**Kick-off: folding brushless camera quadcopter**

Our retailers ask for a small quadcopter that travels in a jacket pocket or day bag, and that a beginner can use for pictures indoors and in the garden. Please design a four-rotor craft with folding arms, brushless motors and its own camera.

**Targets**
- 50,000 a year. Aim for an ex-works cost of €38 with battery, without handset.
- Take-off mass under 250 g, the limit of its flight class.
- Folded, with blades on, it fits a case pocket 165 x 135 x 60 mm.
- 15 minutes of hover on a charge.
- Full thrust of 1.1 N at each rotor.
- A 15 N knock at any motor, from any side, breaks nothing.
- It opens and folds by hand without tools, and the arms stay put in flight.
- The pilot can turn the view from level to straight down in flight.
- It holds its place over a floor indoors, where there is no satellite signal.
- The owner swaps the battery without tools and can't insert it upside down. It charges from a USB-C cable, away from the craft if wished.
- The owner can replace a blade with a small screwdriver and see which one belongs where.
- Dry weather, 0 to 35 °C, including standing on the ground with video running.

**Must work with**
- Our present 2.4 GHz handset.
- A phone, which takes the video over 5 GHz WiFi.

**Shop and suppliers**
We assemble in house and have a toolroom. Within reach are firms for machining, die casting, plastics and rubber moulding, sheet metal, extrusion, composites, springs, printing, and circuit board assembly, besides the usual catalogue houses for motors, cells, cameras and fasteners.

## Design

**What hover asks of the rotors**

At the 250 g limit each rotor carries 0.25 × 9.81 / 4 = 0.61 N, so 1.1 N leaves a factor of 1.8 for climbing and steering. I take two 900 mAh lithium-polymer cells in series: 7.4 V × 0.9 Ah = 6.7 Wh. Fifteen minutes at 22 W uses 5.5 Wh of that, so 22 W is my hover budget.

Hover power falls as rotor diameter grows. I choose 120 mm rotors, driven directly by bought 1503 outrunners of 2,400 rpm/V. At 12,500 rpm I expect 1.1 N for 9.5 mN m. The motor gives 4 mN m per ampere, so that is 2.4 A plus its no-load current, against the controller's 2.5 A limit. Back-EMF is 12,500 / 2,400 = 5.2 V, which leaves 2.2 V for the windings. All four motors and the electronics draw 4 × 2.5 + 0.7 = 10.7 A, against 0.9 × 15 = 13.5 A from the cells.

**Long arms beside a short hull**

The motors stand 200 mm apart across and 153 mm fore and aft. The hinges on each side are only 58 mm apart, but the arms are 80 and 78 mm long. With all arms at one height, a folded arm must stop short of the next hinge: 58 − 5.5 − 10 leaves about 42 mm. The rotor then shrinks to about 88 mm to clear the hull, hover rises to 22 × 120 / 88 = 30 W, and the cells are flat after 13 minutes.

So the front hinges lie 15.3 mm above the rear ones. Folded, a front arm passes over the rear shoulder and a rear arm under the front one, each with 0.8 mm of air. The low rear arms need posts under their motors. These lift the rear bells to 47.3 mm above the ground, so that the folded rear blades lie over the front shoulders. The price is a fixed order: front arms fold first and open last.

A rigid 120 mm propeller would reach 60 mm past each folded motor and make the parcel about 220 mm long. I therefore hinge each blade on a shoulder screw, 5 mm from the shaft. Spin throws it out; by hand it lies back along the arm.

**Keeping an arm still**

Full thrust makes 1.1 × 80 = 88 N mm at the hinge, and the knock 15 × 80 = 1,200 N mm. A plastic post 6.2 mm across, hollow for its screw and held only at its foot, would see 1,200 N mm / 20.4 mm³ = 59 MPa, above the 42 MPa that I allow ABS. So the lower shell's post runs right through the arm's root into a socket in the upper shell, and a screw up its middle ties both jaws together. Over the 13 mm between the jaws the knock becomes a pair of 92 N forces.

A greased O-ring, squeezed from 1.5 to 1.2 mm, presses the root on the flat jaw. At about 30 N and 5 mm radius it holds 150 N mm, so thrust doesn't rock the arm. A sprung 4 mm ball drops into a groove in the root at each end of the fold. Its spring pushes with about 10 N; with friction I expect 0.08 N m of hold, against 0.025 N m from rotor and wind. A heel on the root meets a wall as the open stop.

The front arm is a trough with its opening below, closed by a screwed cover. The rear arm has a harder task: a sideways hit on its raised motor acts some 27 mm above the beam's middle and twists it with 0.4 N m. An open section would be soft there, so I cement the post's roof strip into the trough and make a closed box.

**Plastic, tools and price**

At 50,000 a year, moulding wins for everything of odd shape. Cast magnesium shells or carbon arms with metal hinge pins would be stiffer, but the cost aim rules them out. ABS is cheap, keeps its shape and takes solvent cement. Walls are 1.2 mm where arms pull and 1 mm along the keel. I split the parts where their holes and bearings can be formed by two tool halves: the hull at a stepped seam through the hinges, the camera head at its tilt axis, and the battery case at its ports. The charging opening in the lower shell's side can't be formed so, and costs a slide in the tool.

Blades are unfilled PA6, which fills a 0.3 mm trailing edge. The detent sleeves and the battery latch slide or get staked, so they are acetal. The button and tail lens are polycarbonate. One aluminium heat spreader is blanked from strip.

**Eyes, heat and current**

A three-axis gimbal would cost too much in money and grams. A 2 g servo inside the camera head turns the whole head through 90°. It is rated at 15 mN m; a head of about 7 g with its weight less than 10 mm ahead of the axis needs under 0.7 mN m. A second camera looks down through the belly for optical flow, which serves indoors where satellites don't.

The video module turns 1.5 W into heat. It sits on a thermal pad and the spreader, over ten vents between the belly fins. The cells lie just above, so a temperature sensor sits between them and the module, on a strap across the lower shell, 0.6 mm under the pack. From 50 °C the controller throttles the video; with the motors stopped it switches the module off at 55 °C. It treats a broken sensor lead as hot.

The battery is a closed case, 28 x 90 x 19 mm, that slides in at the tail onto a four-blade plug. Two runners under it fit between rails and bar it from going in upside down. Its charging module and USB-C port are inside, so it charges alone. In the craft the hull would cover the port, so the lower shell has an opening of 13.6 x 7.6 mm opposite it. The hull's outside lies 7 mm from the pack and a plug's metal end is only 6.7 mm long, so the plug's grip, up to 12.4 x 6.5 mm, has to pass too; it does, with 0.5 mm to spare all round. A sprung latch catches behind the tail wall by 1 mm, and 2 mm of foam above the cells leaves them room to swell.

Three 0.75 mm leads run through each arm, round the hinge post in an open groove, and through a free loop to a keyed plug on the motor board. Slots in the deck pinch them, and two skirts keep the slack rear leads away from the battery.

**Building and mending it**

The temperature sensor is glued onto its strap. The motor board and battery plug go onto the deck, the deck into the lower shell, and the flight board on top. Arms, O-rings and detents drop in from above, then the camera head. The roof closes over them with eight screws from below. Belly cover, feet and blades follow, and the pack slides in last. Taking off the roof frees every arm. The belly leads have slack, so the cover can come away before they are unplugged. A rear arm is cemented over its motor's screws, so it is replaced with its post and motor.

**Against the brief**

- Mass under 250 g: met. My budget is 170 g, and a cautious estimate comes nearer 195 g.
- Folded 165 x 135 x 60: met, at about 149 x 120 x 54. Without blades it is 97 wide; the tips lean outward to clear the hull.
- 15 minutes: 5.5 of 6.7 Wh on paper; to be tested. At 195 g the shafts take about 14 of the 22 W. Motor losses and electronics must fit in the other 8 W, or the cells must grow.
- 1.1 N a rotor: to be tested. The current limit leaves only 5% of torque in hand, or 0.1 A, and the no-load current can exceed that. Then the motor needs fewer rpm/V, or controller and plugs a higher limit.
- 15 N knock: to be tested. I estimate 35 MPa in the shoulders against 42, which is thin, and 2° of twist in a rear arm. Should a shoulder crack, its 1.2 mm walls must be thickened.
- Folding by hand: met, in the fixed order, with 0.08 / 0.08 = 1 N at the motor. Arms staying put: to be tested, also with aged O-rings. Rubber relaxes, and below 88 / 5 = 18 N a thicker cord is needed.
- View from level to straight down: met, 90°.
- Holding place indoors: to be tested. If the barometer gives height too coarsely for the optical flow, a range sensor must be added.
- Battery swap, right way up: met. USB-C: met, with the pack out of the craft or in it. In the craft, the plug goes in through the hull's right side while the right arms are open.
- Blades: met. Two screws free a rotor's pair, and one or two raised dots match blade to arm.
- 0 to 35 °C: to be tested. I estimate the video module at 70 °C on the ground in 25 °C air, so about 80 °C at the limit. The lithium cells just above it can catch fire if overheated and shouldn't pass 60 °C, so the sensor under the pack throttles the video from 50 °C and, on the ground, has the module switched off at 55 °C. The test must show that this comes in time, and that video still keeps running at 35 °C; otherwise the module needs a larger heat spreader or less power.
- Handset and phone: the 2.4 GHz radio and 5 GHz module are there; pairing is to be tested.
- €38: not costed; suppliers' quotes must settle it before tools are ordered. Moulded hinge posts, ABS, a single tilt axis and catalogue motors serve it.

One more trade-off: the long pack puts the centre of mass an estimated 5 mm aft of the rotors' middle, so the rear pair lifts about 7% more than the average.

design.py (build123d, millimetres) builds the pieces and their assembly, and ends with product, the parts list, where each made piece names the folder of its shop programs. Its other words: bodies: what moves as one, the first standing still; joins: how the copies of a body hold; joints: a tree, each at 0 in the pose drawn; stops: copies that meet at the end of a range; followers: pushed along until they touch; springs: their two ends; cables: drawn only; order: each copy with the way it comes from, and how far; show: about six seconds of the product at work; set: formed after fitting; limbs: a latch, tab or flap that bends as part of its piece; yearly: how many are made in a year; spec: the ratings, loads, sizes and flows of such a product; aside: pushed off its place meanwhile; drives: what moves each axis; tools: tool points with their payload; balances: it walks, flies, swims or balances. Part 1 of 3:

FILE: design.py
import math
from functools import cache

from build123d import *


# ---- Mouldings
WALL, RIB = 1.2, 1.05
SKIN = 1  # keel, posts and the head's back are thinner than the walls that carry the arms
SKIN_DRAFT, DRAFT, RIB_DRAFT = 1.5, 1.0, 0.6
GAP = 0.1
GATE_ROOM = 0.6  # beside a gate's vestige on a fitted edge

# ---- Body: plan at the seam (x, y, corner radius), from the nose round the right side
NOSE_Y, TAIL_Y, BELLY_Z = -69.2, 60.5, 2.4
FRONT_SEAM, REAR_SEAM = 31.8, 16.5
RAMP_FROM, RAMP_TO = -8.5, 16  # the seam drops along the waist
PLAN = [(0, NOSE_Y, 120), (22.3, -66.8, 7.5), (27.1, -37, 40), (27.9, -22, 3), (21.4, RAMP_FROM, 0), (20.3, RAMP_TO, 0), (18.4, 57, 0), (16.8, TAIL_Y, 0)]
# Roof: y, height in the middle, half width of the raised panel
ROOF = [(-72, 42.9, 14.8), (-60, 46.7, 16.8), (-48, 49.1, 18.5), (-36, 50.7, 19.9), (-24, 51.5, 20.9), (-12, 51.9, 21.7),
        (0, 52, 22.4), (12, 52, 23), (24, 51.8, 23.5), (36, 51.4, 24), (48, 50.8, 24.5), (60, 50.1, 25), (72, 49.2, 25.5)]
CROWN_R, BAND_DROP, BAND_SLOPE = 240, 1.1, 1.6
# Facets of waist and tail: their upper edge in plan, at the height FACET_Z; they fall at 45 degrees
FACET_Z = 53
FACETS = [(34, -90), (34, -30), (15.3, -6.5), (10.7, 49)]
# Lower shell: half cross-sections (x, z, radius) at the nose and along the belly, and its side view (y, z, radius)
KEEL_NOSE = [(6, 5.4, 0), (22, 15.6, 5), (23.3, 21, 0), (24.6, 25, 0), (30, 30, 0), (31, 45, 0)]
KEEL = [(12.2, -0.6, 0), (24.2, 8, 2.5), (25.2, 12.4, 0), (25.5, 20, 0), (30, 28, 0), (31, 45, 0)]
KEEL_FROM = -33
CHIN = [(-72, 45, 0), (-69.5, 20, 6), (-58, 11, 14), (-47, 5.4, 14), (-34, BELLY_Z, 0), (55, BELLY_Z, 0), (66, 11, 0), (66, 45, 0)]

# ---- Camera bay and head
BAY_HALF, BAY_BACK, BAY_TOP, BAY_R, BAY_BEVEL = 14, -47.5, 36, 3.2, 2.6
TILT_Y, TILT_Z, TILT_RANGE = -61.5, 25.8, 90
# Head: distance ahead of the tilt axis, half width, half height
HEAD = [(0, 13.7, 9.6), (10.5, 13.5, 9.3), (16, 13.4, 7.8)]
FACE_T, LENS_X, LENS_D, LENS_RING_D, LENS_WINDOW = 1.6, 3, 7, 7, (5.2, 4.2)
TERRACES, TERRACE_PITCH, TERRACE_STEP = 4, 0.9, 0.1
TRUNNION_D, TRUNNION_END = 5, 15.5
HEAD_SCREWS = [(-6.5, -5.9), (6.5, 5.9)]
FACE_PINS = [(-8.5, 0), (9.5, 0)]
SERVO_X, SERVO_BACK, SERVO_L, SERVO_T = (-3.6, 11.4), 3.4, 13.5, 6.2
HORN_W, HORN_L, SPLINE_D = 2.6, 7, 3
SENSOR_W, SENSOR_T, LENS_L, SENSOR_PLAY = 8, 2.4, 3.2, 0.1

# ---- Roof fittings
BUTTON_Y, BUTTON_BORE, BUTTON_TOP, BUTTON_COLLAR_Z, BUTTON_PLAY = -35.8, 11.6, 49.2, 46.8, 0.5
BUTTON_TRAVEL, BUTTON_LIFT = 0.15, 0.3  # it rests on its switch, and its barbs keep it in
BUTTON_LEG_W, BUTTON_CATCH_Z, BUTTON_BARB = 3, 41, 0.45
HATCH_Y, HATCH_W, HATCH_L, HATCH_R, HATCH_SEAM, HATCH_LEDGE_Z = -16, 22.5, 11.5, 2, 0.25, 50.2
HOOK_W, HOOK_L, HOOK_BARB = 4, 8.5, 0.45
LAMP_Y, LAMP_W, LAMP_L, LAMP_SEAT_Z = 55, 12, 2.6, 41

# ---- Shoulders, about the hinge axis at the seam: x outward, y toward the folded arm, z toward the wedge
FRONT_PIVOT, REAR_PIVOT = (36, -28.5), (37.7, 29.7)
SHOULDER = [(-22.5, -12.5, 0), (6.1, -4.7, 2), (6.1, 8.7, 2), (-22.5, 11.4, 0)]
SHOULDER_FLAT, SHOULDER_BEVEL = 8.6, 0.4
FRONT_WEDGE, REAR_WEDGE = (10.2, 0.18, 15), (8.9, 0.29, 13.7)  # height at the tip, slope, greatest height
FRONT_SLOT_X, REAR_SLOT_X, SLOT_PLAY, ROOT_PLAY = -6.9, -8, 0.3, 0.3
STOP_ANGLE, HEEL_R = -120, 8.6  # the open stop, which a heel on the arm meets
JOURNAL_D, JOURNAL_PLAY, JOURNAL_DRAFT, JOURNAL_SOCKET, JOURNAL_JOINT = 6, 0.2, 0.55, 1.1, 1.7  # the hinge post, its depth in the roof, and where the roof's boss lands in it
RING_CORD, RING_GAP, COLLAR_R, THRUST_R = 1.5, 1.2, 4.6, 5.3  # an O-ring presses the arm's root on the flat jaw
THRUST_RIBS = [(-112, 7.4), (90, 9), (-170, 8.2)]  # angle and reach
LEAD_D, LEAD_PITCH, LEAD_LANE, LEAD_EXIT = 0.75, 0.8, 2.7, (-7.5, 5.6)
HUB_R, GROOVE_DEPTH, GROOVE_END, GROOVE_ANGLES = 4.25, 4.7, 8, (75, 160)  # the leads pass the post in a groove round the root's hub
BALL_D, NOTCH_DEPTH = 4, 0.55
SPRING_D, SPRING_WIRE, SPRING_COILS, SPRING_FITTED, SPRING_FREE = 3.8, 0.5, 7, 7.4, 11.4
SLEEVE_D, SLEEVE_BORE, SLEEVE_FLANGE, SLEEVE_FACE, SADDLE_T, SADDLE_HALF = 6.5, 4.3, 7.8, 5.7, 2.2, 4.6
SLEEVE_LIP, SLEEVE_LIP_L, SLEEVE_FLOOR, FORK_H = 3.7, 0.8, 1, 3.2

# ---- Arms
SWEEP, FRONT_L, REAR_L = 37, 80, 78
FRONT_FOLD, REAR_FOLD = 132.4, 127.5
ROOT_R, TIP_HALF, ARM_EDGE, ARM_H, RIDGE_HALF, BLEND_R = 5.5, 6, 10.4, 11.8, 2.2, 9
CUP_R, SCOOP_R = 10, 13.5
POST_R, POST_STEP, NECK_R, POST_TOP, REAR_SPLIT = 11.3, 22.4, 9.9, 29.7, 9.6
# Elbow of the rear arm: height, radius, shift toward the root
ELBOW = [(0, 6.3, 3.6), (1.2, 7.5, 1.9), (3, 8.9, 0.8), (5.2, 10.2, 0.25), (7.4, 10.95, 0.05), (REAR_SPLIT, POST_R, 0)]
SEAT_D, SEAT_DEPTH, SEAT_RELIEF, LEAD_HOLE_R, LEAD_HOLE = 17, 3.3, 5, 7.1, (2.2, 5)  # the hole passes the motor's plug
ARM_ROOM_X, COVER_T, DIMPLE_H = 6, 1.1, 2.6
ARM_SCREWS, POST_SCREW_R, GUSSET = (16, 38, 60), 8.3, (2.5, 8)
LIP_H, LIP_SPAN, LIP_GAP = 1.4, (10, 62), 0.06  # the rear arm's roof laps into its trough
DOT_D, DOT_H, DOT_PITCH, ARM_DOTS_X, BLADE_DOTS_X = 1.2, 0.35, 2.2, 52, 7  # one dot marks hand A on arm and blade, two hand B

# ---- Motor, a bought 1503 outrunner: heights from its seat
BELL_D, BELL_TOP, BELL_H, SHAFT_D, SHAFT_TOP = 18, 10.3, 6.5, 2, 14.3
RING_BORE, CAP_T, CAP_CHAMFER, CAP_HUB_D = 17, 2, 0.5, 2.9
SPOKE_HALF, WINDOW_R, WINDOW_CORNER = 1.6, 7.7, 1.1
BASE_D, BASE_T, TUBE_D, TUBE_TOP = 12.6, 2.8, 6.4, 7.7
BOLT_CIRCLE, BOLT_D = 9.4, 1.6  # three M1.6
STATOR_D, STATOR_Z, STATOR_H, SLOTS, POLES, AIR_GAP = 15, 4.2, 3, 9, 12, 0.2
CLIP_D, CLIP_T, SHAFT_FOOT, SHAFT_PLAY = 4, 0.4, -1.4, 0.04

# ---- Blades: distance from the pivot, chord, thickness, height, sweep, and the steepest angle allowed there
BLADE_PIVOT, BLADE_BOSS_D, BLADE_BOSS_H, PIVOT_D, PIVOT_THREAD = 5, 6.4, 4.4, 2.8, 1.8
BLADE_PITCH, BLADE_CAMBER, BLADE_NOSE, BLADE_EDGE = 58, 0.04, 0.3, 0.3  # advance a turn; camber by chord; nose radius by thickness; trailing edge
BLADE_SWING, STOWED_ROTOR, BLADE_PLAY, PIVOT_PLAY, PIVOT_HEAD = 137, 75, 0.15, 0.2, 4.6
BLADE = [(1.8, 4.4, 2.4, 2.1, 0, 0), (6, 5.8, 2, 2.4, 0, 16), (11, 9.8, 1.5, 2.8, -0.5, 24), (18, 13.4, 1.3, 3.2, -1, 24), (26, 14.4, 1.2, 3.3, -1.1, 24),
         (34, 13.4, 1.1, 3.3, -0.9, 24), (42, 11.4, 1, 3.4, -0.7, 24), (49, 8.6, 0.9, 3.5, -0.7, 24), (53, 6.2, 0.75, 3.5, -0.9, 24), (55, 3.6, 0.65, 3.5, -1.2, 24)]

# ---- Thread-forming screws: thread, pilot, clearance, well for the head, boss
BIG, SMALL = (1.7, 1.35, 1.9, 3.7, 3.6), (1.4, 1.1, 1.6, 3.1, 3.2)
SHELL_SCREWS = [(18.7, -60.9), (23.7, 36.2)]
SPIGOT_DEPTH = 0.8  # the posts enter the wells

# ---- Belly
BELLY_HALF, BELLY_FROM, BELLY_TO = 11.3, -32.5, 42
FINS, FIN_PITCH, FIN_H, FIN_TO = 8, 2.8, 2.3, 19
FIN_T = 0.95
BELLY_SCREWS, LEDGES = (-25, 37), (-19.5, 32)
BELLY_GATE_X, BELLY_RELIEF_W = 5, 3.2
VENT_W, VENT_L, VENT_ROWS = 1.2, 14, (-8.5, 8.5)
FLOW_Y = 25.5
SPREADER, THERMAL_PAD, CAN = (21.6, 38, 0.4), (14, 18, 1), (16, 20, 1.8)
FOOT_D, FEET = 5, [(13.8, -25), (13.8, 50)]
WIFI_W, WIFI_L, WIFI_Y, WIFI_Z, WIFI_SCREWS = 21, 32, 0, 6.6, [(-8.4, -14), (8.4, 14)]
PROBE, PROBE_Y, STRAP_Z = (2, 4, 1.6), 8, 9.3  # the pack's temperature sensor, and the top of its strap over the video module

# ---- Battery and deck
PACK_HALF, PACK_FROM, PACK_TO, PACK_Z, PACK_H, PACK_WALL, PACK_PLAY = 14, -20, 70, 21, 19, 1, 0.3
PACK_LEAD_IN, DOOR_LEAD_IN, LEAD_IN_ANGLE = 1, 0.5, 30
PACK_SCREWS, PACK_TONGUES = [(10.2, -16.3), (10.4, 66.3)], (0.8, 58)
CELL, CELL_Y, CELL_PAD = (25, 50, 7.5), 29, (20, 30, 2)  # 2 above the cells lets them swell by a tenth and more
LATCH_W, LATCH_SPAN, LATCH_BARB, LATCH_PRESS, LATCH_PLAY, LATCH_PAD = 10, (55.7, 68.6), 1.3, 1.5, 0.15, (5.2, 2.6)
LATCH_STEM_D, LATCH_WIRE, LATCH_COILS, LATCH_FITTED, LATCH_FREE = 3.4, 0.4, 8, 7.5, 10.3
CHARGER_Y, CHARGER_L, CHARGER_W, CHARGER_RIB_X = -5, 11, 24, 5.8
USB_W, USB_H = 8.94, 3.26  # USB-C receptacle
PORT_DOOR = (13.6, 7.6, 2)  # opening in the hull for the grip of a USB-C plug, up to 12.4 x 6.5
PLUG_W, PLUG_T, PLUG_H, PLUG_EARS, PLUG_PITCH, PLUG_BLADE = 12, 4.4, 6.4, 8.4, 2.5, (0.6, 5.6, 3)
SOCKET_L = 7
RUNNER_H, RUNNER_PLAY = 1.5, 0.15  # two runners guide the pack between its rails, and bar it from going in upside down
RAIL_X, GUIDES = 12.3, (13, 47)
DECK_Z, DECK_FROM, DECK_TO, DECK_HALF = 30.8, -44, 55, 15.8
DECK_SCREWS = [(14, -34), (16.6, 13)]
SKIRT_X, SKIRT_T, SKIRT_FROM, SKIRT_TO = 15.05, 0.9, 15.2, (38, 33)  # side walls of the battery tunnel, and their rear ends at deck and foot
BOARD_Z, BOARD_T, MODULE_T = 35.5, 0.8, 1
FLIGHT_BOARD, MOTOR_BOARD = (31, 35, -26.5), (29.4, 63, 24.5)  # width, length, y of the middle
BOARD_HOLE, BOARD_MARGIN, BOARD_CORNER = 1.7, 2.8, 1.5
SWITCH, SWITCH_TOP = (4.2, 3.2, 1.8), 2.5
# JST SH sockets with their plugs in: ways, x, y
LINK_SOCKETS, SERVO_SOCKET, PORT_SOCKETS = [(8, 0, -12), (8, 0, 1.5)], (3, 6.6, -41), [(4, -6.2, -41), (4, 0, -18)]
PROBE_SOCKET = (2, 0, -41)
SOCKET_T, SOCKET_H = 2.9, 6.3
PHASE_X, PHASE_Y, PHASE_PITCH, PHASE_SOCKET = 11.1, (9.6, 31.6), 1.2, (5.4, 4.5, 1.55)  # Molex Pico-EZmate, 3 ways, with its plug in
SUPPLY_PADS, AERIAL_PAD = (3, -4.2), (14, -36)
GRIP_SLOT, FRONT_GRIP, REAR_GRIP_Y, LEAD_TOP = 0.65, (14, -8, 42.8), 23, 42.8  # the slots pinch the motor leads
BARO_AT, BARO_FOAM, BARO_GAP = (-10, -25.5), (5.5, 5.5, 4), 3.9  # the foam hangs from the roof, with its bare face on the barometer

# ---- Worked out
FRONT_HINGE = Location((*FRONT_PIVOT, FRONT_SEAM))
REAR_HINGE = Location((*REAR_PIVOT, REAR_SEAM), (180, 0, 0))
SLOT_HALF = (ARM_H + SLOT_PLAY) / 2
BARREL_R = ROOT_R - GAP  # at the height of the detent ball
BALL_X = BARREL_R - NOTCH_DEPTH + BALL_D / 2
SPRING_SEAT = BALL_X + BALL_D / 2 + SPRING_FITTED
PACK_FLOOR, PACK_ROOF = PACK_Z - PACK_H / 2, PACK_Z + PACK_H / 2
BOARD_TOP = BOARD_Z + BOARD_T
RUNNER_X = RAIL_X - RIB / 2 - RUNNER_PLAY  # its outer face
CELL_Z, LATCH_Y = PACK_FLOOR + PACK_WALL, sum(LATCH_SPAN) / 2
LATCH_GUIDE_Z, HINGE_SCREW_Z = PACK_ROOF - PACK_WALL - LATCH_PRESS, JOURNAL_JOINT - WALL
# Screws of an arm: distance from the hinge, height of the joint that each draws shut
FRONT_SCREWS = [(x, DIMPLE_H) for x in ARM_SCREWS]
REAR_SCREWS = [*FRONT_SCREWS[::2], (REAR_L + POST_SCREW_R, REAR_SPLIT)]
CUT, COMMON = Mode.SUBTRACT, Mode.INTERSECT
UP = (Align.CENTER, Align.CENTER, Align.MIN)


# ---- Sketches and drafted features
def tan(degrees):
    return math.tan(math.radians(degrees))


def polar(radius, degrees):
    return radius * math.cos(math.radians(degrees)), radius * math.sin(math.radians(degrees))


def round_about(corners):
    """Each corner with the unit vectors toward its two neighbours, and its radius."""
    points = [Vector(*c[:2]) for c in corners]
    for k, here in enumerate(points):
        yield here, (points[k - 1] - here).normalized(), (points[(k + 1) % len(points)] - here).normalized(), (*corners[k], 0)[2]


def profile(corners, plane=Plane.XY):
    """A face through corners (x, y) or (x, y, radius)."""
    runs, edges = [], []
    for here, back, on, r in round_about(corners):
        half = back.get_angle(on) / 2
        runs.append([here + back * r / tan(half), here + (back + on).normalized() * (r / math.sin(math.radians(half)) - r), here + on * r / tan(half)] if r else [here])
    for run, following in zip(runs, runs[1:] + runs[:1]):
        edges += [Edge.make_three_point_arc(*run)] if len(run) > 1 else []
        edges.append(Edge.make_line(run[-1], following[0]))
    return plane * Face(Wire(edges))


def inset(corners, by):
    """Anticlockwise corners moved inward by one distance, or by one for each."""
    moved = []
    for (here, back, on, r), d in zip(round_about(corners), by if isinstance(by, list) else [by] * len(corners)):
        a, b = Vector(back.Y, -back.X), Vector(-on.Y, on.X)
        p = here + (a + b) * d / (1 + a.dot(b))
        moved.append((p.X, p.Y, r and max(r - d * math.copysign(1, on.cross(back).Z), 0.2)))
    return moved


def symmetric(right):
    """A right half, listed anticlockwise, with its mirror image."""
    return [*right, *((-c[0], *c[1:]) for c in reversed(right) if c[0])]


def oblong(x0, x1, y0, y1, r=0):
    return [(x0, y0, r), (x1, y0, r), (x1, y1, r), (x0, y1, r)]


def centred(w, l, r=0, y=0):
    return oblong(-w / 2, w / 2, y - l / 2, y + l / 2, r)


def level(z):
    return Plane.XY.offset(z)


def across(y):
    """The plane of (x, z) at y."""
    return Plane.XZ.offset(-y)


def lofted(sections, ruled=True):
    with BuildPart() as body:
        loft(sections, ruled=ruled)
    return body.part


def prism(corners, z0, z1, draft=RIB_DRAFT, plane=level):
    """True to its corners at z0, and growing by the draft toward z1."""
    return lofted([profile(corners, plane(z0)), profile(inset(corners, -abs(z1 - z0) * tan(draft)), plane(z1))])


def peg(at, d, z0, z1, draft=RIB_DRAFT):
    """Round, d across at z0, and growing by the draft toward z1."""
    plane, h = Plane((*at, z0), z_dir=(0, 0, z1 - z0)), abs(z1 - z0)
    return Solid.make_cone(d / 2, d / 2 + h * tan(draft), h, plane) if draft else Solid.make_cylinder(d / 2, h, plane)


def rod(start, way, d, length, draft=0):
    return Plane(start, z_dir=way) * peg((0, 0), d, 0, length, draft)


def pilot_hole(at, d, z0, z1):
    """A cored hole for a thread-forming screw, d across at its mouth z0."""
    return peg(at, d, z0, z1, -0.55)


def rib(x0, x1, y0, y1):
    """The plan of a rib along x (y0 == y1) or along y (x0 == x1)."""
    return oblong(x0, x1, y0 - RIB / 2, y1 + RIB / 2) if y0 == y1 else oblong(x0 - RIB / 2, x1 + RIB / 2, y0, y1)


def turned(outline):
    """A body of revolution about z through corners (radius, z)."""
    with BuildPart() as body:
        revolve(profile(outline, Plane.XZ), Axis.Z)
    return body.part


def both(*shapes):
    """Features of the right side, and their mirror images on the left."""
    return [*shapes, *(s.mirror(Plane.YZ) for s in shapes)]


def pairs(points):
    return [(side * x, y) for x, y in points for side in (1, -1)]


# ---- Skin of the body. Each body is given at a depth under the outer face: 0 is the skin, WALL the room inside
def seam(y):
    return FRONT_SEAM + (REAR_SEAM - FRONT_SEAM) * min(max((y - RAMP_FROM) / (RAMP_TO - RAMP_FROM), 0), 1)


@cache
def beyond_seam(side):
    """All above (1) or below (-1) the seam between the shells."""
    line = [(-110, FRONT_SEAM), (RAMP_FROM, FRONT_SEAM), (RAMP_TO, REAR_SEAM), (110, REAR_SEAM)]
    with BuildPart() as region:
        extrude(profile([*line, (110, side * 100), (-110, side * 100)], Plane.YZ), 80, both=True)
    return region.part


def flanks(side, depth):
    """The side walls, which lean in from the seam."""
    plan = symmetric(PLAN)
    return lofted([profile(inset(plan, [depth + side * (z - seam(c[1])) * tan(SKIN_DRAFT) for c in plan]), level(z)) for z in ((10, 56) if side > 0 else (0, 38))])


@cache
def roof(depth):
    """All under the crowned roof, with its raised panel and two side bands."""
    sections = []
    for y, top, panel in ROOF:
        crown = lambda x, drop=0: (x, top - depth - drop - x * x / (2 * CROWN_R))
        with BuildSketch(across(y)) as section:
            with BuildLine():
                ThreePointArc(crown(-panel), crown(0), crown(panel))
                for s in (1, -1):
                    Line(crown(s * panel), crown(s * (panel + BAND_SLOPE), BAND_DROP))
                    ThreePointArc(*(crown(s * x, BAND_DROP) for x in (panel + BAND_SLOPE, 30, 33)))
                Polyline(crown(33, BAND_DROP), (33, 5), (-33, 5), crown(-33, BAND_DROP))
            make_face()
        sections.append(section.sketch.face())
    return lofted(sections, ruled=False)


def facets(depth):
    edge = inset(symmetric(FACETS), depth * math.sqrt(2))
    low = inset(edge, -16)
    return lofted([profile(low, level(4)), profile(low, level(FACET_Z - 16)), profile(edge, level(FACET_Z))])


def shoulder(side, depth, wedge):
    """The wedge (1) or the flat half (-1) of a shoulder, about its hinge."""
    tip, slope, most = wedge
    x = SHOULDER[1][0]
    with BuildPart() as half:
        add(prism(inset(SHOULDER, 1.1 * depth - 3 * tan(SKIN_DRAFT)), -3 * side, most - depth if side > 0 else 1.1 * depth - SHOULDER_FLAT, -SKIN_DRAFT))
        if side > 0:
            split(bisect_by=Plane((x, 0, tip), z_dir=(slope, 0, 1)).offset(-depth), keep=Keep.BOTTOM)
        if side > 0 and depth == 0:
            chamfer(half.edges().filter_by(lambda e: e.bounding_box().min.Z > 0 and not (e.bounding_box().size.X < 0.1 and e.center().X < 0)), SHOULDER_BEVEL)
    return half.part


@cache
def upper_body(depth):
    with BuildPart() as body:
        add(flanks(1, depth))
        add(roof(depth), mode=COMMON)
        add(facets(depth), mode=COMMON)
        add(both(FRONT_HINGE * shoulder(1, depth, FRONT_WEDGE), REAR_HINGE * shoulder(-1, depth, REAR_WEDGE)))
    return body.part


def camera_bay(depth):
    """The bay between the cheeks, open ahead and below."""
    return prism(inset([(-BAY_HALF, -80), (BAY_HALF, -80), (BAY_HALF, BAY_BACK, BAY_R), (-BAY_HALF, BAY_BACK, BAY_R)], -1.15 * depth - 8 * tan(-RIB_DRAFT)), FRONT_SEAM + 8, -1)


@cache
def lower_body(depth):
    skin = depth * SKIN / WALL
    with BuildPart() as body:
        add(flanks(-1, depth))
        loft([profile(inset(symmetric(half), skin), across(y)) for y, half in ((-72, KEEL_NOSE), (KEEL_FROM, KEEL), (66, KEEL))], ruled=True, mode=COMMON)
        extrude(profile(inset(CHIN, skin), Plane.YZ), 60, both=True, mode=COMMON)
        add(both(FRONT_HINGE * shoulder(-1, depth, FRONT_WEDGE), REAR_HINGE * shoulder(1, depth, REAR_WEDGE)))
        add(camera_bay(depth), mode=CUT)
    return body.part


def arm_slot(side, folded_x):
    """The room that an arm sweeps in one half of its shoulder, from the open stop round to the body's side."""
    r, lean = BARREL_R + ROOT_PLAY, tan(RIB_DRAFT)
    back = Vector(*polar(2 * SLOT_HALF * lean * (side < 0), STOP_ANGLE - 90))
    inner, outer = (Vector(*polar(reach, STOP_ANGLE)) + back for reach in (r - 1, 14))
    corners = [(inner.X, inner.Y), (outer.X, outer.Y), (12, outer.Y), (12, 16), (folded_x, 16), (folded_x, 3)]
    return prism(inset(corners, -lean), -side, side * SLOT_HALF, -RIB_DRAFT)


@cache
def arm_slots(shell):
    """The four slots of the upper (1) or lower (-1) shell."""
    return both(FRONT_HINGE * arm_slot(shell, FRONT_SLOT_X), REAR_HINGE * arm_slot(-shell, REAR_SLOT_X))


@cache
def nose_opening():
    """The camera's opening in the nose, and the bevel round it."""
    lean = (BAY_TOP - 5) * tan(RIB_DRAFT)
    arch = [(BAY_HALF + lean - 0.02, 5), (BAY_HALF - 0.02, BAY_TOP, BAY_R), (0.02 - BAY_HALF, BAY_TOP, BAY_R), (0.02 - BAY_HALF - lean, 5)]
    front = NOSE_Y + 0.2
    bevel = lofted([profile(inset(arch, 0.3), across(front + BAY_BEVEL)), profile([(c[0] * 1.3, c[1] + (BAY_BEVEL - 0.3) * (c[1] > 5), c[2] and BAY_R + BAY_BEVEL) for c in inset(arch, 0)], across(front))])
    return prism(arch, NOSE_Y - 3, TILT_Y - 3, 0, across), bevel


def flared(corners, y_in, y_out, grow):
    """A hole's mouth, which widens from y_in to y_out."""
    return lofted([profile(inset(corners, 0.05), across(y_in)), profile(inset(corners, -grow), across(y_out))])


@cache
def tail_opening(side):
    """The battery's doorway in the upper (1) or lower (-1) shell, with its lead-in and the keyways of the runners."""
    half, end = PACK_HALF + PACK_PLAY, PACK_ROOF + PACK_PLAY if side > 0 else PACK_FLOOR - GAP
    ways = [(-half, half, end, REAR_SEAM - side)]
    if side < 0:
        x0, x1 = RUNNER_X - RIB - PACK_PLAY, RUNNER_X + RUNNER_PLAY + GAP
        ways += [(*sorted((s * x0, s * x1)), PACK_FLOOR - RUNNER_H - PACK_PLAY, PACK_FLOOR + 1) for s in (1, -1)]
    outer = TAIL_Y - abs(end - REAR_SEAM) * tan(SKIN_DRAFT)
    with BuildPart() as doorway:
        for x0, x1, z0, z1 in ways:
            lean = abs(z1 - z0) * tan(RIB_DRAFT)
            outline = [(x0, z0), (x1, z0), (x1 + lean, z1), (x0 - lean, z1)][::-side]
            add(prism(oblong(x0, x1, TAIL_Y - 4, TAIL_Y + 3), z0, z1))
            add(flared(outline, outer - DOOR_LEAD_IN / tan(LEAD_IN_ANGLE), outer + 0.6, DOOR_LEAD_IN + 0.6 * tan(LEAD_IN_ANGLE)))
    return doorway.part


def journal_r(z):
    """Radius of a hinge post, z above the seam."""
    return JOURNAL_D / 2 + (ARM_H / 2 - z) * tan(JOURNAL_DRAFT)


def jaw_face(wedge):
    """From the seam to the jaw's face: the flat jaw bears the arm's root, and the wedge leaves room for the O-ring."""
    return ARM_H / 2 + RING_GAP * wedge


def hinge_fittings(side, shell):
    """In the wedge (1) or flat half (-1) of a shoulder of the upper (1) or lower (-1) shell: jaw, open stop and the detent's saddle."""
    z, face, r = jaw_face(side > 0), -SLEEVE_FACE - WALL, COLLAR_R
    saddle = oblong(face - SADDLE_T, face - 0.05, -SADDLE_HALF, SADDLE_HALF)
    with BuildPart() as fittings:
        if side > 0:
            add(prism([(7, -8), (7, r), (-r, r, r - 0.2), (-r, -2.2, 2), (-2.6, -8)], z, 16))
            add([Rot(0, 0, a) * prism(oblong(r - 1, reach, -RIB / 2, RIB / 2), z + 0.2, 16) for a, reach in THRUST_RIBS])
        else:
            # The flat half has no room for ribs: a pad joins its thrust ring to saddle, stop and tip
            add([prism(oblong(face - 1, 7, -8, THRUST_R + 0.4), -SLOT_HALF - 0.03, -16), peg((0, 0), 2 * THRUST_R, -z, -z - 1)])
        # The open stop is the end of the wall and of a web that leans on the saddle
        add(Rot(0, 0, STOP_ANGLE) * prism(oblong(BARREL_R + ROOT_PLAY + 0.6, HEEL_R - 0.5, -4.6, -2 * SLOT_HALF * tan(RIB_DRAFT) * (side < 0) - 0.03), 0, side * 22))
        add(prism(saddle, 0, side * 22))
        if shell > 0:
            # The roof leaves room for the lower shell's fork, and keeps the sleeve down in it
            add(prism(inset(saddle, -1.2), side * (FORK_H + GAP), -side), mode=CUT)
        else:
            add(rod((-SLEEVE_FACE, 0, 0), (-1, 0, 0), SLEEVE_D, 12), mode=CUT)
        add(rod((face, 0, 0), (1, 0, 0), SLEEVE_FLANGE + 0.4, 1), mode=CUT)
    return fittings.part


def detent_fork():
    """Two cheeks rise past the seam, grip the detent sleeve and take its spring's push on both sides of the axis."""
    r, face = SLEEVE_D / 2, -SLEEVE_FACE - WALL
    slot = symmetric([(r - 0.01, -1), (r + 0.03, FORK_H - 0.6), (r + 0.5, FORK_H + 0.1)])
    return prism(oblong(face - SADDLE_T, face - 0.05, -SADDLE_HALF, SADDLE_HALF), 0, FORK_H, -RIB_DRAFT) - prism(slot, face - SADDLE_T - 1, face + 1, 0, Plane.YZ.offset)


def hinge_post(wedge_above):
    """The post runs through the arm's root from the lower jaw into a socket of the upper one."""
    foot, top, socket = -jaw_face(not wedge_above), jaw_face(wedge_above) + JOURNAL_SOCKET, BIG[4] / 2 + GAP
    root = 0.25 * wedge_above  # a bevel at its foot, where no O-ring lies
    mouth = socket + (top - JOURNAL_JOINT) * tan(RIB_DRAFT)
    return turned([(0, foot - 0.5), (journal_r(foot) + root, foot - 0.5), *([(journal_r(foot) + root, foot)] if root else []), (journal_r(foot + root), foot + root), (journal_r(top - 0.3), top - 0.3),
                   (journal_r(top) - 0.25, top), (mouth + 0.25, top), (mouth, top - 0.3), (socket, JOURNAL_JOINT), (0, JOURNAL_JOINT)])


def post_socket(wedge_above):
    """In the upper jaw, round the boss that the hinge screw draws down into the post."""
    z, r = jaw_face(wedge_above), JOURNAL_D / 2 + GAP
    return turned([(0, z - 0.1), (r + 0.25, z - 0.1), (r, z + 0.25), (r - 0.02, z + JOURNAL_SOCKET + 0.2), (0, z + JOURNAL_SOCKET + 0.2)])


def at_hinges(feature):
    """feature(wedge_above), upright on each of the four hinge axes."""
    return both(FRONT_HINGE * feature(True), Pos(REAR_HINGE.position) * feature(False))


def shell_fittings(shell):
    return both(FRONT_HINGE * hinge_fittings(shell, shell), REAR_HINGE * hinge_fittings(-shell, shell))


@cache
def roof_openings():
    """Button well, hatch recess, hatch opening and lamp window."""
    hatch = centred(HATCH_W, HATCH_L, HATCH_R, HATCH_Y)
    # The button's well has a ledge, slotted for its two legs
    well = peg((0, BUTTON_Y), BUTTON_BORE - 2 * (BUTTON_COLLAR_Z - BUTTON_CATCH_Z) * tan(RIB_DRAFT), BUTTON_CATCH_Z, 54)
    ledge = peg((0, BUTTON_Y), BUTTON_BORE + 1, BUTTON_COLLAR_Z, BUTTON_CATCH_Z - 1, 0) - peg((0, BUTTON_Y), BUTTON_BORE - 2 * WALL, BUTTON_CATCH_Z - 2, 54)
    slots = prism(centred(20, BUTTON_LEG_W + BUTTON_PLAY, 0, BUTTON_Y), BUTTON_CATCH_Z - 2, 54)
    return [well - (ledge - slots), prism(hatch, HATCH_LEDGE_Z, 54, DRAFT),
            prism(centred(HATCH_W - 0.3, HATCH_L - 4.4, 0.6, HATCH_Y), HATCH_LEDGE_Z - HOOK_L, 54),
            prism(centred(LAMP_W + GAP, LAMP_L + GAP, 1, LAMP_Y), LAMP_SEAT_Z, 54)]


def tail_screw_web(width, z):
    """Joins the rearmost screw's post or well to the shoulder's wall."""
    x, y = SHELL_SCREWS[-1]
    return prism(oblong(x - 0.4 * width, x + 0.4 * width, y, y + 5), REAR_SEAM, z)


@cache
def make_upper_shell():
    _, pilot, _, _, boss = BIG
    with BuildPart() as inside:
        add(shell_fittings(1))
        add([peg(at, boss, seam(at[1]) - SPIGOT_DEPTH, 54) for at in pairs(SHELL_SCREWS)])
        add(both(tail_screw_web(boss, 30)))
        # Lintel behind the nose, and the fingers that hold the camera's trunnions down
        add(prism(oblong(-17.4, 17.4, NOSE_Y - 1, NOSE_Y + 3.4), FRONT_SEAM, 54))
        finger = oblong(BAY_HALF + 0.15, TRUNNION_END, TILT_Y - 1.6, TILT_Y + 1.6)
        add(both(prism(finger, TILT_Z + TRUNNION_D / 2 + GAP, 54)))
        # Collars of button, hatch and lamp
        add(peg((0, BUTTON_Y), BUTTON_BORE + 2 * WALL + 0.2, BUTTON_COLLAR_Z - WALL, 54, DRAFT))
        add(both(prism(oblong(BUTTON_BORE / 2 - 0.7, BUTTON_BORE / 2 + 1.5, BUTTON_Y - BUTTON_LEG_W / 2, BUTTON_Y + BUTTON_LEG_W / 2), BUTTON_CATCH_Z, 54)))
        add(prism(centred(HATCH_W + 2 * WALL, HATCH_L + 2 * WALL, HATCH_R + WALL, HATCH_Y), HATCH_LEDGE_Z - WALL, 54))
        add(both(prism(oblong(HATCH_W / 2 - 0.2, HATCH_W / 2 + 1.1, HATCH_Y - 2.6, HATCH_Y + 2.6), HATCH_LEDGE_Z - HOOK_L, 54)))
        add(prism(centred(LAMP_W + 2 * WALL, LAMP_L + 2 * WALL, 1 + WALL, LAMP_Y), LAMP_SEAT_Z, 54))
        # A cross holds the foam on the barometer
        (x, y), reach = BARO_AT, BARO_FOAM[0] / 2 - 0.3
        add([prism(inset(plan, -GAP), BOARD_TOP + BARO_GAP, 54) for plan in (rib(x - reach, x + reach, y, y), rib(x, x, y - reach, HATCH_Y - HATCH_L / 2 - 0.5))])
        add(upper_body(WALL / 2), mode=COMMON)
    with BuildPart() as shell:
        add(upper_body(0))
        add(upper_body(WALL), mode=CUT)
        add(beyond_seam(-1), mode=CUT)
        add([*arm_slots(1), tail_opening(1)], mode=CUT)
        add(inside.part)
        add([*nose_opening(), *roof_openings(), *at_hinges(post_socket)], mode=CUT)
        add(at_hinges(lambda wedge: peg((0, 0), boss, JOURNAL_JOINT, jaw_face(wedge) + JOURNAL_SOCKET + 0.5)))
        add(at_hinges(lambda _: pilot_hole((0, 0), pilot, JOURNAL_JOINT, JOURNAL_JOINT + 5.5)), mode=CUT)
        add([pilot_hole(at, pilot, seam(at[1]) - SPIGOT_DEPTH, seam(at[1]) + 6.5) for at in pairs(SHELL_SCREWS)], mode=CUT)
    return shell.part


def screw_seat(y):
    """Height of the face that a shell screw's head bears on."""
    return seam(y) - SPIGOT_DEPTH - WALL


@cache
def underside_openings():
    """Screw wells and the belly cover's opening, with a relief for the cover's gate."""
    relief = centred(BELLY_RELIEF_W, 2 * GATE_ROOM, 0.3, BELLY_TO - GAP)
    return [*(peg(at, BIG[3], screw_seat(at[1]), 0, 0.5) for at in pairs(SHELL_SCREWS)), *at_hinges(lambda _: peg((0, 0), BIG[3], HINGE_SCREW_Z, -14, 0.5)),
            prism(oblong(-BELLY_HALF, BELLY_HALF, BELLY_FROM, BELLY_TO, 2), BELLY_Z + WALL, 0), Pos(BELLY_GATE_X, 0) * prism(relief, BELLY_Z + WALL, 0)]


@cache
def trunnion_notches():
    """Seats of the camera's trunnions, and the keyway of the servo horn."""
    r, w = TRUNNION_D / 2 + GAP, (HORN_W + GAP) / 2
    side = lambda x: Plane.YZ.offset(x)
    seat = [(TILT_Y - r, TILT_Z - r, r - 0.1), (TILT_Y + r, TILT_Z - r, r - 0.1), (TILT_Y + r + 0.15, FRONT_SEAM + 1), (TILT_Y - r - 0.15, FRONT_SEAM + 1)]
    key = [(TILT_Y - w, TILT_Z - HORN_L - 0.2), (TILT_Y + w, TILT_Z - HORN_L - 0.2), (TILT_Y + w + 0.08, TILT_Z), (TILT_Y - w - 0.08, TILT_Z)]
    ends = BAY_HALF - 0.5, TRUNNION_END + 1
    wall = prism(oblong(BAY_HALF - 1, TRUNNION_END + 0.15, TILT_Y - 5, TILT_Y + 5), TILT_Z - HORN_L - 1, FRONT_SEAM + 2)
    return [*both(prism(seat, *ends, 0, side) & wall), prism(key, *ends, 0, side) & wall]


@cache
def make_lower_shell():
    _, pilot, clear, well, boss = BIG
    floor = BELLY_Z + WALL
    guides = both(*(prism(rib(PACK_HALF + PACK_PLAY + 0.5, 24, y, y), DECK_Z, 0, 0.5) for y in GUIDES))
    with BuildPart() as inside:
        add(shell_fittings(-1))
        add([peg(at, well + 2.2, seam(at[1]), 0, 0.5) for at in pairs(SHELL_SCREWS)])
        # The cheeks are filled round their wells, where they carry the camera
        add(both(prism(oblong(BAY_HALF, 26, NOSE_Y, SHELL_SCREWS[0][1] + 2.6), FRONT_SEAM, 0)))
        # Battery rails and guides, posts of the deck, ledges of the belly cover
        add(both(prism(rib(RAIL_X, RAIL_X, PACK_FROM - 1, TAIL_Y), PACK_FLOOR - GAP, 0)))
        add(both(prism(oblong(RAIL_X - 0.8, RAIL_X + 0.6, PACK_FROM - 5, PACK_FROM), PACK_FLOOR + 4, 0)))  # stops, which take the push that seats the pack
        x, y = DECK_SCREWS[1]
        add([*guides, *both(prism(oblong(x, 24, y - 1.4, y + 1.4), DECK_Z, 0, 0.5), tail_screw_web(well + 2, 0))])
        add(beyond_seam(1), mode=CUT)
        add([peg(at, boss, DECK_Z, 0, 0.5) for at in pairs(DECK_SCREWS)])
        add([prism(oblong(-RAIL_X, RAIL_X, a, b), floor + SKIN, floor - 0.4) for a, b in ((BELLY_FROM - 1.5, LEDGES[0]), (LEDGES[1], BELLY_TO + 1.5))])
        add([peg((0, y), boss, floor + 5.5, floor) for y in BELLY_SCREWS])
        # A strap on two legs carries the temperature sensor between video module and pack
        add([prism(oblong(-RAIL_X, RAIL_X, PROBE_Y - 3, PROBE_Y + 3), STRAP_Z, STRAP_Z - SKIN),
             *both(prism(oblong(BELLY_HALF - 0.05, RAIL_X, PROBE_Y - 3.4, PROBE_Y + 3.4), STRAP_Z - 0.2, 0, 0))])
        add(lower_body(WALL / 2), mode=COMMON)
    with BuildPart() as tabs:
        # The guides rise past the seam, locate the upper shell's skirt and carry the deck
        add(guides)
        add(upper_body(WALL + GAP), mode=COMMON)
    with BuildPart() as shell:
        add(lower_body(0))
        add(lower_body(WALL), mode=CUT)
        add(beyond_seam(1), mode=CUT)
        add([*arm_slots(-1), tail_opening(-1)], mode=CUT)
        add([inside.part, tabs.part, *at_hinges(hinge_post), *at_hinges(lambda _: detent_fork())])
        add(at_hinges(lambda _: peg((0, 0), clear, 0, JOURNAL_JOINT + 0.1, 0)), mode=CUT)
        add([nose_opening()[1], *underside_openings(), *trunnion_notches()], mode=CUT)
        # The charging cable's plug passes through the right side to the pack's port
        w, h, r = PORT_DOOR
        add(prism(oblong(CHARGER_Y - w / 2, CHARGER_Y + w / 2, PACK_Z - h / 2, PACK_Z + h / 2, r), PACK_HALF + 2, PACK_HALF + 12, DRAFT, Plane.YZ.offset), mode=CUT)
        add(both(prism(oblong(17, 19.6, NOSE_Y + 3.6, NOSE_Y + 5.1, 0.5), TILT_Z - 3, FRONT_SEAM + 1)), mode=CUT)
        for at in pairs(SHELL_SCREWS):
            add([peg(at, boss + 0.2, seam(at[1]) - SPIGOT_DEPTH, seam(at[1]) + 1, 5), peg(at, clear, 0, seam(at[1]), 0)], mode=CUT)
        add([pilot_hole(at, pilot, DECK_Z, DECK_Z - 7) for at in pairs(DECK_SCREWS)], mode=CUT)
        add([pilot_hole((0, y), pilot, floor, floor + 6) for y in BELLY_SCREWS], mode=CUT)
    return shell.part


# ---- Arms, from the hinge axis along x, standing on z = 0
def arm_plan(length, head_r, depth, z):
    """Root, tapered beam and round head, blended; depth lies inside the widest outline, head_r is the head's own radius."""
    root, tip, blend = ROOT_R - depth, TIP_HALF - depth, BLEND_R + depth
    centre = Vector(length - math.sqrt((head_r + blend) ** 2 - (tip + blend) ** 2), tip + blend)
    joint = centre + (Vector(length, 0) - centre).normalized() * blend
    with BuildSketch(level(z)) as plan:
        with BuildLine():
            ThreePointArc((0, root), (-root, 0), (0, -root))
            for s in (1, -1):
                Line((0, s * root), (centre.X, s * tip))
                TangentArc((centre.X, s * tip), (joint.X, s * joint.Y), tangent=(1, 0))
            ThreePointArc((joint.X, joint.Y), (length + head_r, 0), (joint.X, -joint.Y))
        make_face()
    return plan.sketch.face()


def arm_beam(length, head_r, depth, z0, z1):
    """The plan drawn up with draft; depth is counted at z0."""
    return lofted([arm_plan(length, head_r - d, d, z) for z, d in ((z0, depth), (z1, depth + (z1 - z0) * tan(DRAFT)))])


def ridge(length, start=0, drop=0, narrow=0.25):
    """The bevelled ridge on an arm's back."""
    rows = ((start, ROOT_R - narrow), (length, TIP_HALF - narrow))
    low, top = ARM_EDGE - drop, ARM_H - drop
    return lofted([profile([(-w, low - 0.3), (w, low - 0.3), (w, low), (RIDGE_HALF, low + (top - low) * (w - RIDGE_HALF) / (w + narrow - 0.25 - RIDGE_HALF)),
                            (-RIDGE_HALF, low + (top - low) * (w - RIDGE_HALF) / (w + narrow - 0.25 - RIDGE_HALF)), (-w, low)], Plane.YZ.offset(x)) for x, w in rows])


def detent_notches(fold, hand):
    """Grooves in the root for the ball, open and folded; hand is 1 where the arm folds anticlockwise."""
    reach = ARM_H / 2 + 1
    return [peg(polar(BALL_X, hand * (180 + SWEEP - a)), BALL_D + 0.02 - 2 * reach * tan(RIB_DRAFT), ARM_H / 2 - hand * reach, ARM_H / 2 + hand * reach) for a in (0, fold)]


def heel(hand, z_wide, z_narrow):
    """The spur on an arm's root that meets the open stop; it lies flush in the shoulder's side away from the fold."""
    angle, along = STOP_ANGLE + SWEEP, Vector(*SHOULDER[1][:2]) - Vector(*SHOULDER[0][:2])
    tip = Vector(*polar(HEEL_R, angle))
    foot = tip + along.normalized().rotate(Axis.Z, SWEEP) * 4.4
    corners = [polar(ROOT_R - 0.6, angle), (tip.X, tip.Y, 0.3), (foot.X, foot.Y)]
    spur = prism(inset(corners, -abs(z_wide - ARM_H / 2) * tan(RIB_DRAFT)), z_wide, z_narrow, -RIB_DRAFT)
    return spur if hand > 0 else spur.mirror(Plane.XZ)


def bolt_circle(x=0):
    return [(x + u, v) for u, v in (polar(BOLT_CIRCLE / 2, a) for a in (0, 120, 240))]


def motor_recess(length, rim):
    return peg((length, 0), SEAT_D, rim - SEAT_DEPTH, rim + 3, DRAFT)


def motor_holes(length, rim):
    """Through the seat: three screws, the clip's relief and the leads."""
    z0, z1 = rim - SEAT_DEPTH - WALL - 0.3, rim - SEAT_DEPTH + 0.3
    leads = [(x + length - LEAD_HOLE_R, y, r) for x, y, r in centred(*LEAD_HOLE, 0.8)]
    return [peg((length, 0), SEAT_RELIEF, z0, z1, 0), prism(leads, z0, z1, 0), *(peg(at, BOLT_D + 0.2, z0, z1, 0) for at in bolt_circle(length))]


def dimples(screws):
    """Screw seats in an arm's underside: the bosses, and what is taken out of them."""
    _, _, clear, well, _ = SMALL
    return ([peg((x, 0), well + 1.8, z, 0.5, 3) for x, z in screws],
            [peg((x, 0), d, top, -1, draft) for x, z in screws for d, top, draft in ((well, z - COVER_T, 0.5), (clear, z + 1, 0))])


def arm_bosses(screws, top):
    _, pilot, _, _, boss = SMALL
    return [peg((x, 0), boss, z, top) for x, z in screws], [pilot_hole((x, 0), pilot, z, z + 6.4) for x, z in screws]


def root_bore():
    """It follows the post's draft, with a lead-in at each end."""
    r = lambda z: journal_r(z - ARM_H / 2) + JOURNAL_PLAY / 2
    return turned([(0, -0.2), (r(0) + 0.45, -0.2), (r(0.25), 0.25), (r(ARM_H - 0.15), ARM_H - 0.15), (r(ARM_H) + 0.35, ARM_H + 0.2), (0, ARM_H + 0.2)])


def lead_groove(hand):
    """The leads' way round the hub, on the side that an arm folds to and open toward the flat jaw; hand is 1 for a front arm, -1 for a rear one."""
    first, last = GROOVE_ANGLES
    hub = [(*polar(HUB_R / math.cos(math.radians((last - first) / 2)), (first + last) / 2), HUB_R - 0.02), polar(HUB_R + 0.01, last + 3)]
    inward = Vector(*polar(HUB_R, first)) + Vector(*polar(GROOVE_END, first - 90))
    side = LEAD_LANE + 1
    corners = [(inward.X, inward.Y), (GROOVE_END + 2, inward.Y), (GROOVE_END + 2, side), (GROOVE_END, side, 0.6), (GROOVE_END, 7), (-7, 7), polar(7, last + 3), hub[1], hub[0]]
    groove = prism(corners, GROOVE_DEPTH, -0.5)
    return groove if hand > 0 else Pos(0, 0, ARM_H) * Rot(180, 0, 0) * groove


def hand_dots(count, x, y, z0, z1):
    """The raised dots that pair a blade with its arm."""
    return [peg((x + k * DOT_PITCH, y), DOT_D, z1, z0, 10) for k in range(count)]


def root_block(beyond=0):
    """The plan of a front arm's solid root, with two gussets that lead its load into the walls."""
    x, (half, length) = ARM_ROOM_X + beyond, GUSSET
    return [(-9, -9), (x + length, -9), (x + length, -ROOT_R), (x, -half, 2), (x, half, 2), (x + length, ROOT_R), (x + length, 9), (-9, 9)]


@cache
def front_arm_room():
    with BuildPart() as room:
        add(arm_beam(FRONT_L, CUP_R, WALL, -0.5, ARM_EDGE - WALL + 0.2))
        add(ridge(FRONT_L - SCOOP_R - 1, ARM_ROOM_X, WALL - 0.2, WALL + 0.4))
        add(peg((FRONT_L, 0), SEAT_D + 2 * WALL, ARM_EDGE - SEAT_DEPTH - WALL, ARM_H + 1, DRAFT), mode=CUT)
        add(prism(root_block(), -1, ARM_H, DRAFT), mode=CUT)
    return room.part


@cache
def front_arm():
    bosses, pilots = arm_bosses(FRONT_SCREWS, ARM_H - 0.6)
    with BuildPart() as arm:
        add(arm_beam(FRONT_L, CUP_R, 0, 0, ARM_EDGE))
        add([ridge(FRONT_L - 6), peg((0, 0), 2 * ROOT_R - 0.6, ARM_EDGE - 1, ARM_H, 0), heel(1, 0, ARM_EDGE)])
        add(Pos(FRONT_L, 0) * turned([(0, ARM_EDGE), (CUP_R + 0.4, ARM_EDGE), (SCOOP_R + 0.5, ARM_H + 0.3), (0, ARM_H + 0.3)]), mode=CUT)
        add([front_arm_room(), motor_recess(FRONT_L, ARM_EDGE)], mode=CUT)
        add(bosses)
        add([root_bore(), lead_groove(1), *pilots, *motor_holes(FRONT_L, ARM_EDGE), *detent_notches(FRONT_FOLD, 1)], mode=CUT)
        # A relief clears the detent sleeve when the arm is folded
        add(prism([(0.5, ROOT_R - 0.15), (3.9, ROOT_R - 0.45), (4.9, ROOT_R + 0.2), (0.5, ROOT_R + 1)], -0.1, ARM_H + 0.1, DRAFT), mode=CUT)
    return arm.part


def front_dots(count):
    """On the bevel of the ridge that faces aft."""
    return hand_dots(count, ARM_DOTS_X, (RIDGE_HALF + TIP_HALF) / 2, ARM_EDGE + 0.2, (ARM_EDGE + ARM_H) / 2 + DOT_H)


def make_front_arm_right():
    with BuildPart() as arm:
        add([front_arm(), *front_dots(2)])
    return arm.part


def make_front_arm_left():
    with BuildPart() as arm:
        add([front_arm(), *front_dots(1)])
        mirror(about=Plane.XZ, mode=Mode.REPLACE)
    return arm.part


def make_front_arm_cover():
    bosses, holes = dimples(FRONT_SCREWS)
    with BuildPart() as cover:
        add(arm_beam(FRONT_L, CUP_R, WALL + GAP, 0, COVER_T))
        add(prism(root_block(GATE_ROOM), -1, COVER_T + 1, 0), mode=CUT)
        add(bosses)
        add(holes, mode=CUT)
    return cover.part


@cache
def elbow_body(depth):
    """The rear arm's trough, which swells into a round elbow under the post."""
    sections = []
    for z, r, shift in ELBOW:
        flat = 1 - z / REAR_SPLIT
        z, lean = z + depth * flat, (ARM_H - z - depth * flat) * tan(DRAFT)
        sections.append(arm_plan(REAR_L - shift, r - depth, depth + lean, z))
    return lofted(sections, ruled=False)


@cache
def rear_arm_room():
    with BuildPart() as room:
        add(elbow_body(WALL))
        add(prism(oblong(-9, ARM_ROOM_X, -9, 9), ARM_H, -1, DRAFT), mode=CUT)
    return room.part


@cache
def rear_arm():
    bosses, holes = dimples(REAR_SCREWS)
    with BuildPart() as arm:
        add(elbow_body(0))
        add([peg((0, 0), 2 * ROOT_R - 0.6, REAR_SPLIT - 1, ARM_H, 0), heel(-1, REAR_SPLIT, 0)])
        add(rear_arm_room(), mode=CUT)
        add([*bosses[:-1], bosses[-1] & elbow_body(WALL / 2)])
        add([root_bore(), lead_groove(-1), *holes, *detent_notches(REAR_FOLD, -1)], mode=CUT)
    return arm.part


def make_rear_arm_right():
    with BuildPart() as arm:
        add([rear_arm(), *hand_dots(1, ARM_DOTS_X, 0, 0.2, -DOT_H)])
    return arm.part


def make_rear_arm_left():
    with BuildPart() as arm:
        add([rear_arm(), *hand_dots(2, ARM_DOTS_X - DOT_PITCH, 0, 0.2, -DOT_H)])
        mirror(about=Plane.XZ, mode=Mode.REPLACE)
    return arm.part


def roof_lips():
    """Two lips lap the trough's walls and are cemented to them, which closes the rear arm into a box."""
    taper = (TIP_HALF - ROOT_R) / (REAR_L - math.sqrt((POST_R + BLEND_R) ** 2 - (TIP_HALF + BLEND_R) ** 2))
    wall = lambda x: ROOT_R + taper * x - WALL - (ARM_H - REAR_SPLIT + LIP_H) * tan(DRAFT) - LIP_GAP
    x0, x1 = LIP_SPAN
    lip = prism([(x0, wall(x0) - RIB), (x1, wall(x1) - RIB), (x1, wall(x1)), (x0, wall(x0))], REAR_SPLIT - LIP_H, REAR_SPLIT + 0.3, DRAFT)
    return [lip, lip.mirror(Plane.XZ)]


def roof_hollow():
    """It cores out the ridge between the lips."""
    return prism(oblong(ARM_ROOM_X + 2, REAR_L - POST_R - 2, 0.4 - RIDGE_HALF, RIDGE_HALF - 0.4), ARM_H - WALL, REAR_SPLIT - 0.1, 45)


def post_body(depth, top):
    lean = (POST_STEP - REAR_SPLIT) * tan(DRAFT)
    r, neck, step = POST_R - 0.05 - depth, NECK_R - depth, POST_STEP - depth
    foot = REAR_SPLIT + (0.3 if depth == 0 else -0.5)
    return Pos(REAR_L, 0) * turned([(0, foot), (r, foot), (r - lean, step, 0.4), (neck, step), (neck - (top - step) * tan(2), top), (0, top)])

def make_rear_post():
    """The rear arm's roof, with the post that lifts its motor."""
    bosses, pilots = arm_bosses(REAR_SCREWS[:-1], ARM_H - 0.6)
    (x, z), ceiling = REAR_SCREWS[-1], POST_TOP - SEAT_DEPTH - WALL
    with BuildPart() as post:
        add(arm_beam(REAR_L, POST_R + (ARM_H - REAR_SPLIT) * tan(DRAFT), (ARM_H - REAR_SPLIT) * tan(DRAFT), REAR_SPLIT, ARM_EDGE))
        add([ridge(REAR_L - 6), post_body(0, POST_TOP)])
        split(bisect_by=Plane.YZ.offset(ROOT_R - GAP))
        add([post_body(SKIN, ceiling), roof_hollow(), motor_recess(REAR_L, POST_TOP)], mode=CUT)
        add([*bosses, *roof_lips()])
        add(prism(rib(ARM_SCREWS[-1], REAR_L - POST_R + WALL - 0.3, 0, 0), REAR_SPLIT - 2, ARM_H - 0.6))
        # The last screw draws the post's far side down on the elbow
        add(prism(oblong(x - 1.4, x + 4, -1.5, 1.5, 1.2), z, ceiling + 0.3) & post_body(WALL / 2, POST_TOP))
        # Two ribs reach into the elbow and centre the post on it
        r = POST_R - WALL
        web = [(r - 1.5, REAR_SPLIT - 1.2), (r - 0.5, REAR_SPLIT - 1.2), (r - 0.15, REAR_SPLIT), (r + 0.3, REAR_SPLIT), (r + 0.3, POST_STEP - 0.6),
               (NECK_R - 0.6, POST_STEP - 0.6), (NECK_R - 0.6, ceiling + 0.3), (r - 1.7, ceiling + 0.3)]
        add([Pos(REAR_L, 0) * Rot(0, 0, a) * (lofted([profile(web, across(y)) for y in (-1, 1)]) & prism(rib(0, POST_R, 0, 0), REAR_SPLIT - 2, POST_TOP)) for a in (110, -110)])
        add([*pilots, pilot_hole((x, 0), SMALL[1], z, z + 6.4), *motor_holes(REAR_L, POST_TOP)], mode=CUT)
    return post.part


def sleeve_body(mouth):
    """A flanged cup along z from its mouth, whose corners are given."""
    r, bore, floor = SLEEVE_D / 2, SLEEVE_BORE / 2, SPRING_SEAT - SLEEVE_FACE
    with BuildPart() as sleeve:
        revolve(profile([*mouth, (SLEEVE_FLANGE / 2, 0), (SLEEVE_FLANGE / 2, WALL), (r, WALL), (r, WALL + SADDLE_T), (r - 0.08, floor + SLEEVE_FLOOR, 0.4), (0, floor + SLEEVE_FLOOR),
                         (0, floor), (bore - 0.1, floor), (bore, SLEEVE_LIP_L)], Plane.XZ), Axis.Z)
    return sleeve.part


def make_detent_sleeve():
    """Its lip is staked over the ball, once spring and ball are in."""
    return sleeve_body([(SLEEVE_LIP / 2, 0.15), (SLEEVE_LIP / 2, 0)])


def coil_spring(d, wire, length):
    with BuildPart() as spring:
        Cylinder(d / 2, length, align=UP)
        Cylinder(d / 2 - wire, length, align=UP, mode=CUT)
    return spring.part


def make_detent_spring():
    return coil_spring(SPRING_D, SPRING_WIRE, SPRING_FITTED)


def make_hinge_ring():
    with BuildPart() as ring:
        Torus((JOURNAL_D + RING_CORD) / 2, RING_CORD / 2)
    return ring.part


def make_detent_ball():
    with BuildPart() as ball:
        Sphere(BALL_D / 2)
    return ball.part


# ---- Motor, about its shaft, z = 0 on the seat
def make_stator():
    """The motor's fixed part: base, bearing tube and wound stack."""
    r = STATOR_D / 2
    with BuildPart() as stator:
        revolve(profile([(0, 0), (BASE_D / 2 - 0.2, 0), (BASE_D / 2, 0.2), (BASE_D / 2, BASE_T), (TUBE_D / 2, BASE_T), (TUBE_D / 2, TUBE_TOP), (0, TUBE_TOP)], Plane.XZ), Axis.Z)
        with BuildSketch(level(STATOR_Z)):
            Circle(r)
            Circle(r - 0.6, mode=CUT)
            with PolarLocations(r, SLOTS, 180 / SLOTS):
                Rectangle(2, 1.1, mode=CUT)
            with PolarLocations(r - 2.2, SLOTS):
                Rectangle(3.8, 1.2)
            Circle(TUBE_D / 2 + 0.9)
        extrude(amount=STATOR_H)
        # One coil on each tooth
        coil = prism(oblong(-1.35, 1.35, STATOR_Z - 0.8, STATOR_Z + STATOR_H + 0.8, 1.1), 4.3, r - 0.8, 0, Plane.YZ.offset)
        with PolarLocations(0, SLOTS):
            add(coil)
        Hole(SHAFT_D / 2 + SHAFT_PLAY)
        with Locations(*bolt_circle()):
            Cylinder(BOLT_D / 2, BASE_T, align=UP, mode=CUT)
    return stator.part


def make_motor_bell():
    """The motor's turning part: spoked cap, flux ring, magnets, shaft and clip."""
    r, shaft, under, gap = BELL_D / 2, SHAFT_D / 2, BELL_TOP - CAP_T, STATOR_D / 2 + AIR_GAP
    with BuildPart() as bell:
        revolve(profile([(0, SHAFT_FOOT), (shaft, SHAFT_FOOT), (shaft, -CLIP_T), (CLIP_D / 2, -CLIP_T), (CLIP_D / 2, -SHAFT_PLAY), (shaft, -SHAFT_PLAY), (shaft, TUBE_TOP + SHAFT_PLAY),
                         (CAP_HUB_D / 2, TUBE_TOP + SHAFT_PLAY), (CAP_HUB_D / 2, under), (RING_BORE / 2, under), (RING_BORE / 2, BELL_TOP - BELL_H), (r, BELL_TOP - BELL_H),
                         (r, BELL_TOP - CAP_CHAMFER), (r - CAP_CHAMFER, BELL_TOP), (shaft, BELL_TOP), (shaft, SHAFT_TOP - 0.2), (shaft - 0.2, SHAFT_TOP), (0, SHAFT_TOP)], Plane.XZ), Axis.Z)
        with BuildSketch(level(STATOR_Z - 0.2)):
            Circle(RING_BORE / 2)
            Circle(gap, mode=CUT)
            with PolarLocations(gap, POLES):
                Rectangle(1, 0.6, mode=CUT)
        extrude(amount=STATOR_H + 0.4)
        with BuildSketch(level(under)) as windows:
            Circle(WINDOW_R)
            Rectangle(BELL_D, 2 * SPOKE_HALF, mode=CUT)
            Rectangle(2 * SPOKE_HALF, BELL_D, mode=CUT)
            fillet(windows.vertices(), WINDOW_CORNER)
        extrude(amount=CAP_T, mode=CUT)
        with Locations((BLADE_PIVOT, 0, under), (-BLADE_PIVOT, 0, under)):
            Cylinder(BOLT_D / 2, CAP_T, align=UP, mode=CUT)
    return bell.part


# ---- Blades, from the pivot along x; A turns anticlockwise seen from above
def blade_angle(row):
    return min(math.degrees(math.atan(BLADE_PITCH / (2 * math.pi * (row[0] + BLADE_PIVOT)))), row[5])


def camber_point(row, s, lift=0):
    """(y, z) of a section, s of its chord behind the leading edge and lift above the camber line."""
    _, chord, _, z, sweep, _ = row
    dy, dz = polar(chord * (0.5 - s), blade_angle(row))
    return Vector(sweep + dy, z + dz + 4 * BLADE_CAMBER * chord * s * (1 - s) + lift)


def nose_centre(row):
    return camber_point(row, BLADE_NOSE * row[2] / row[1])
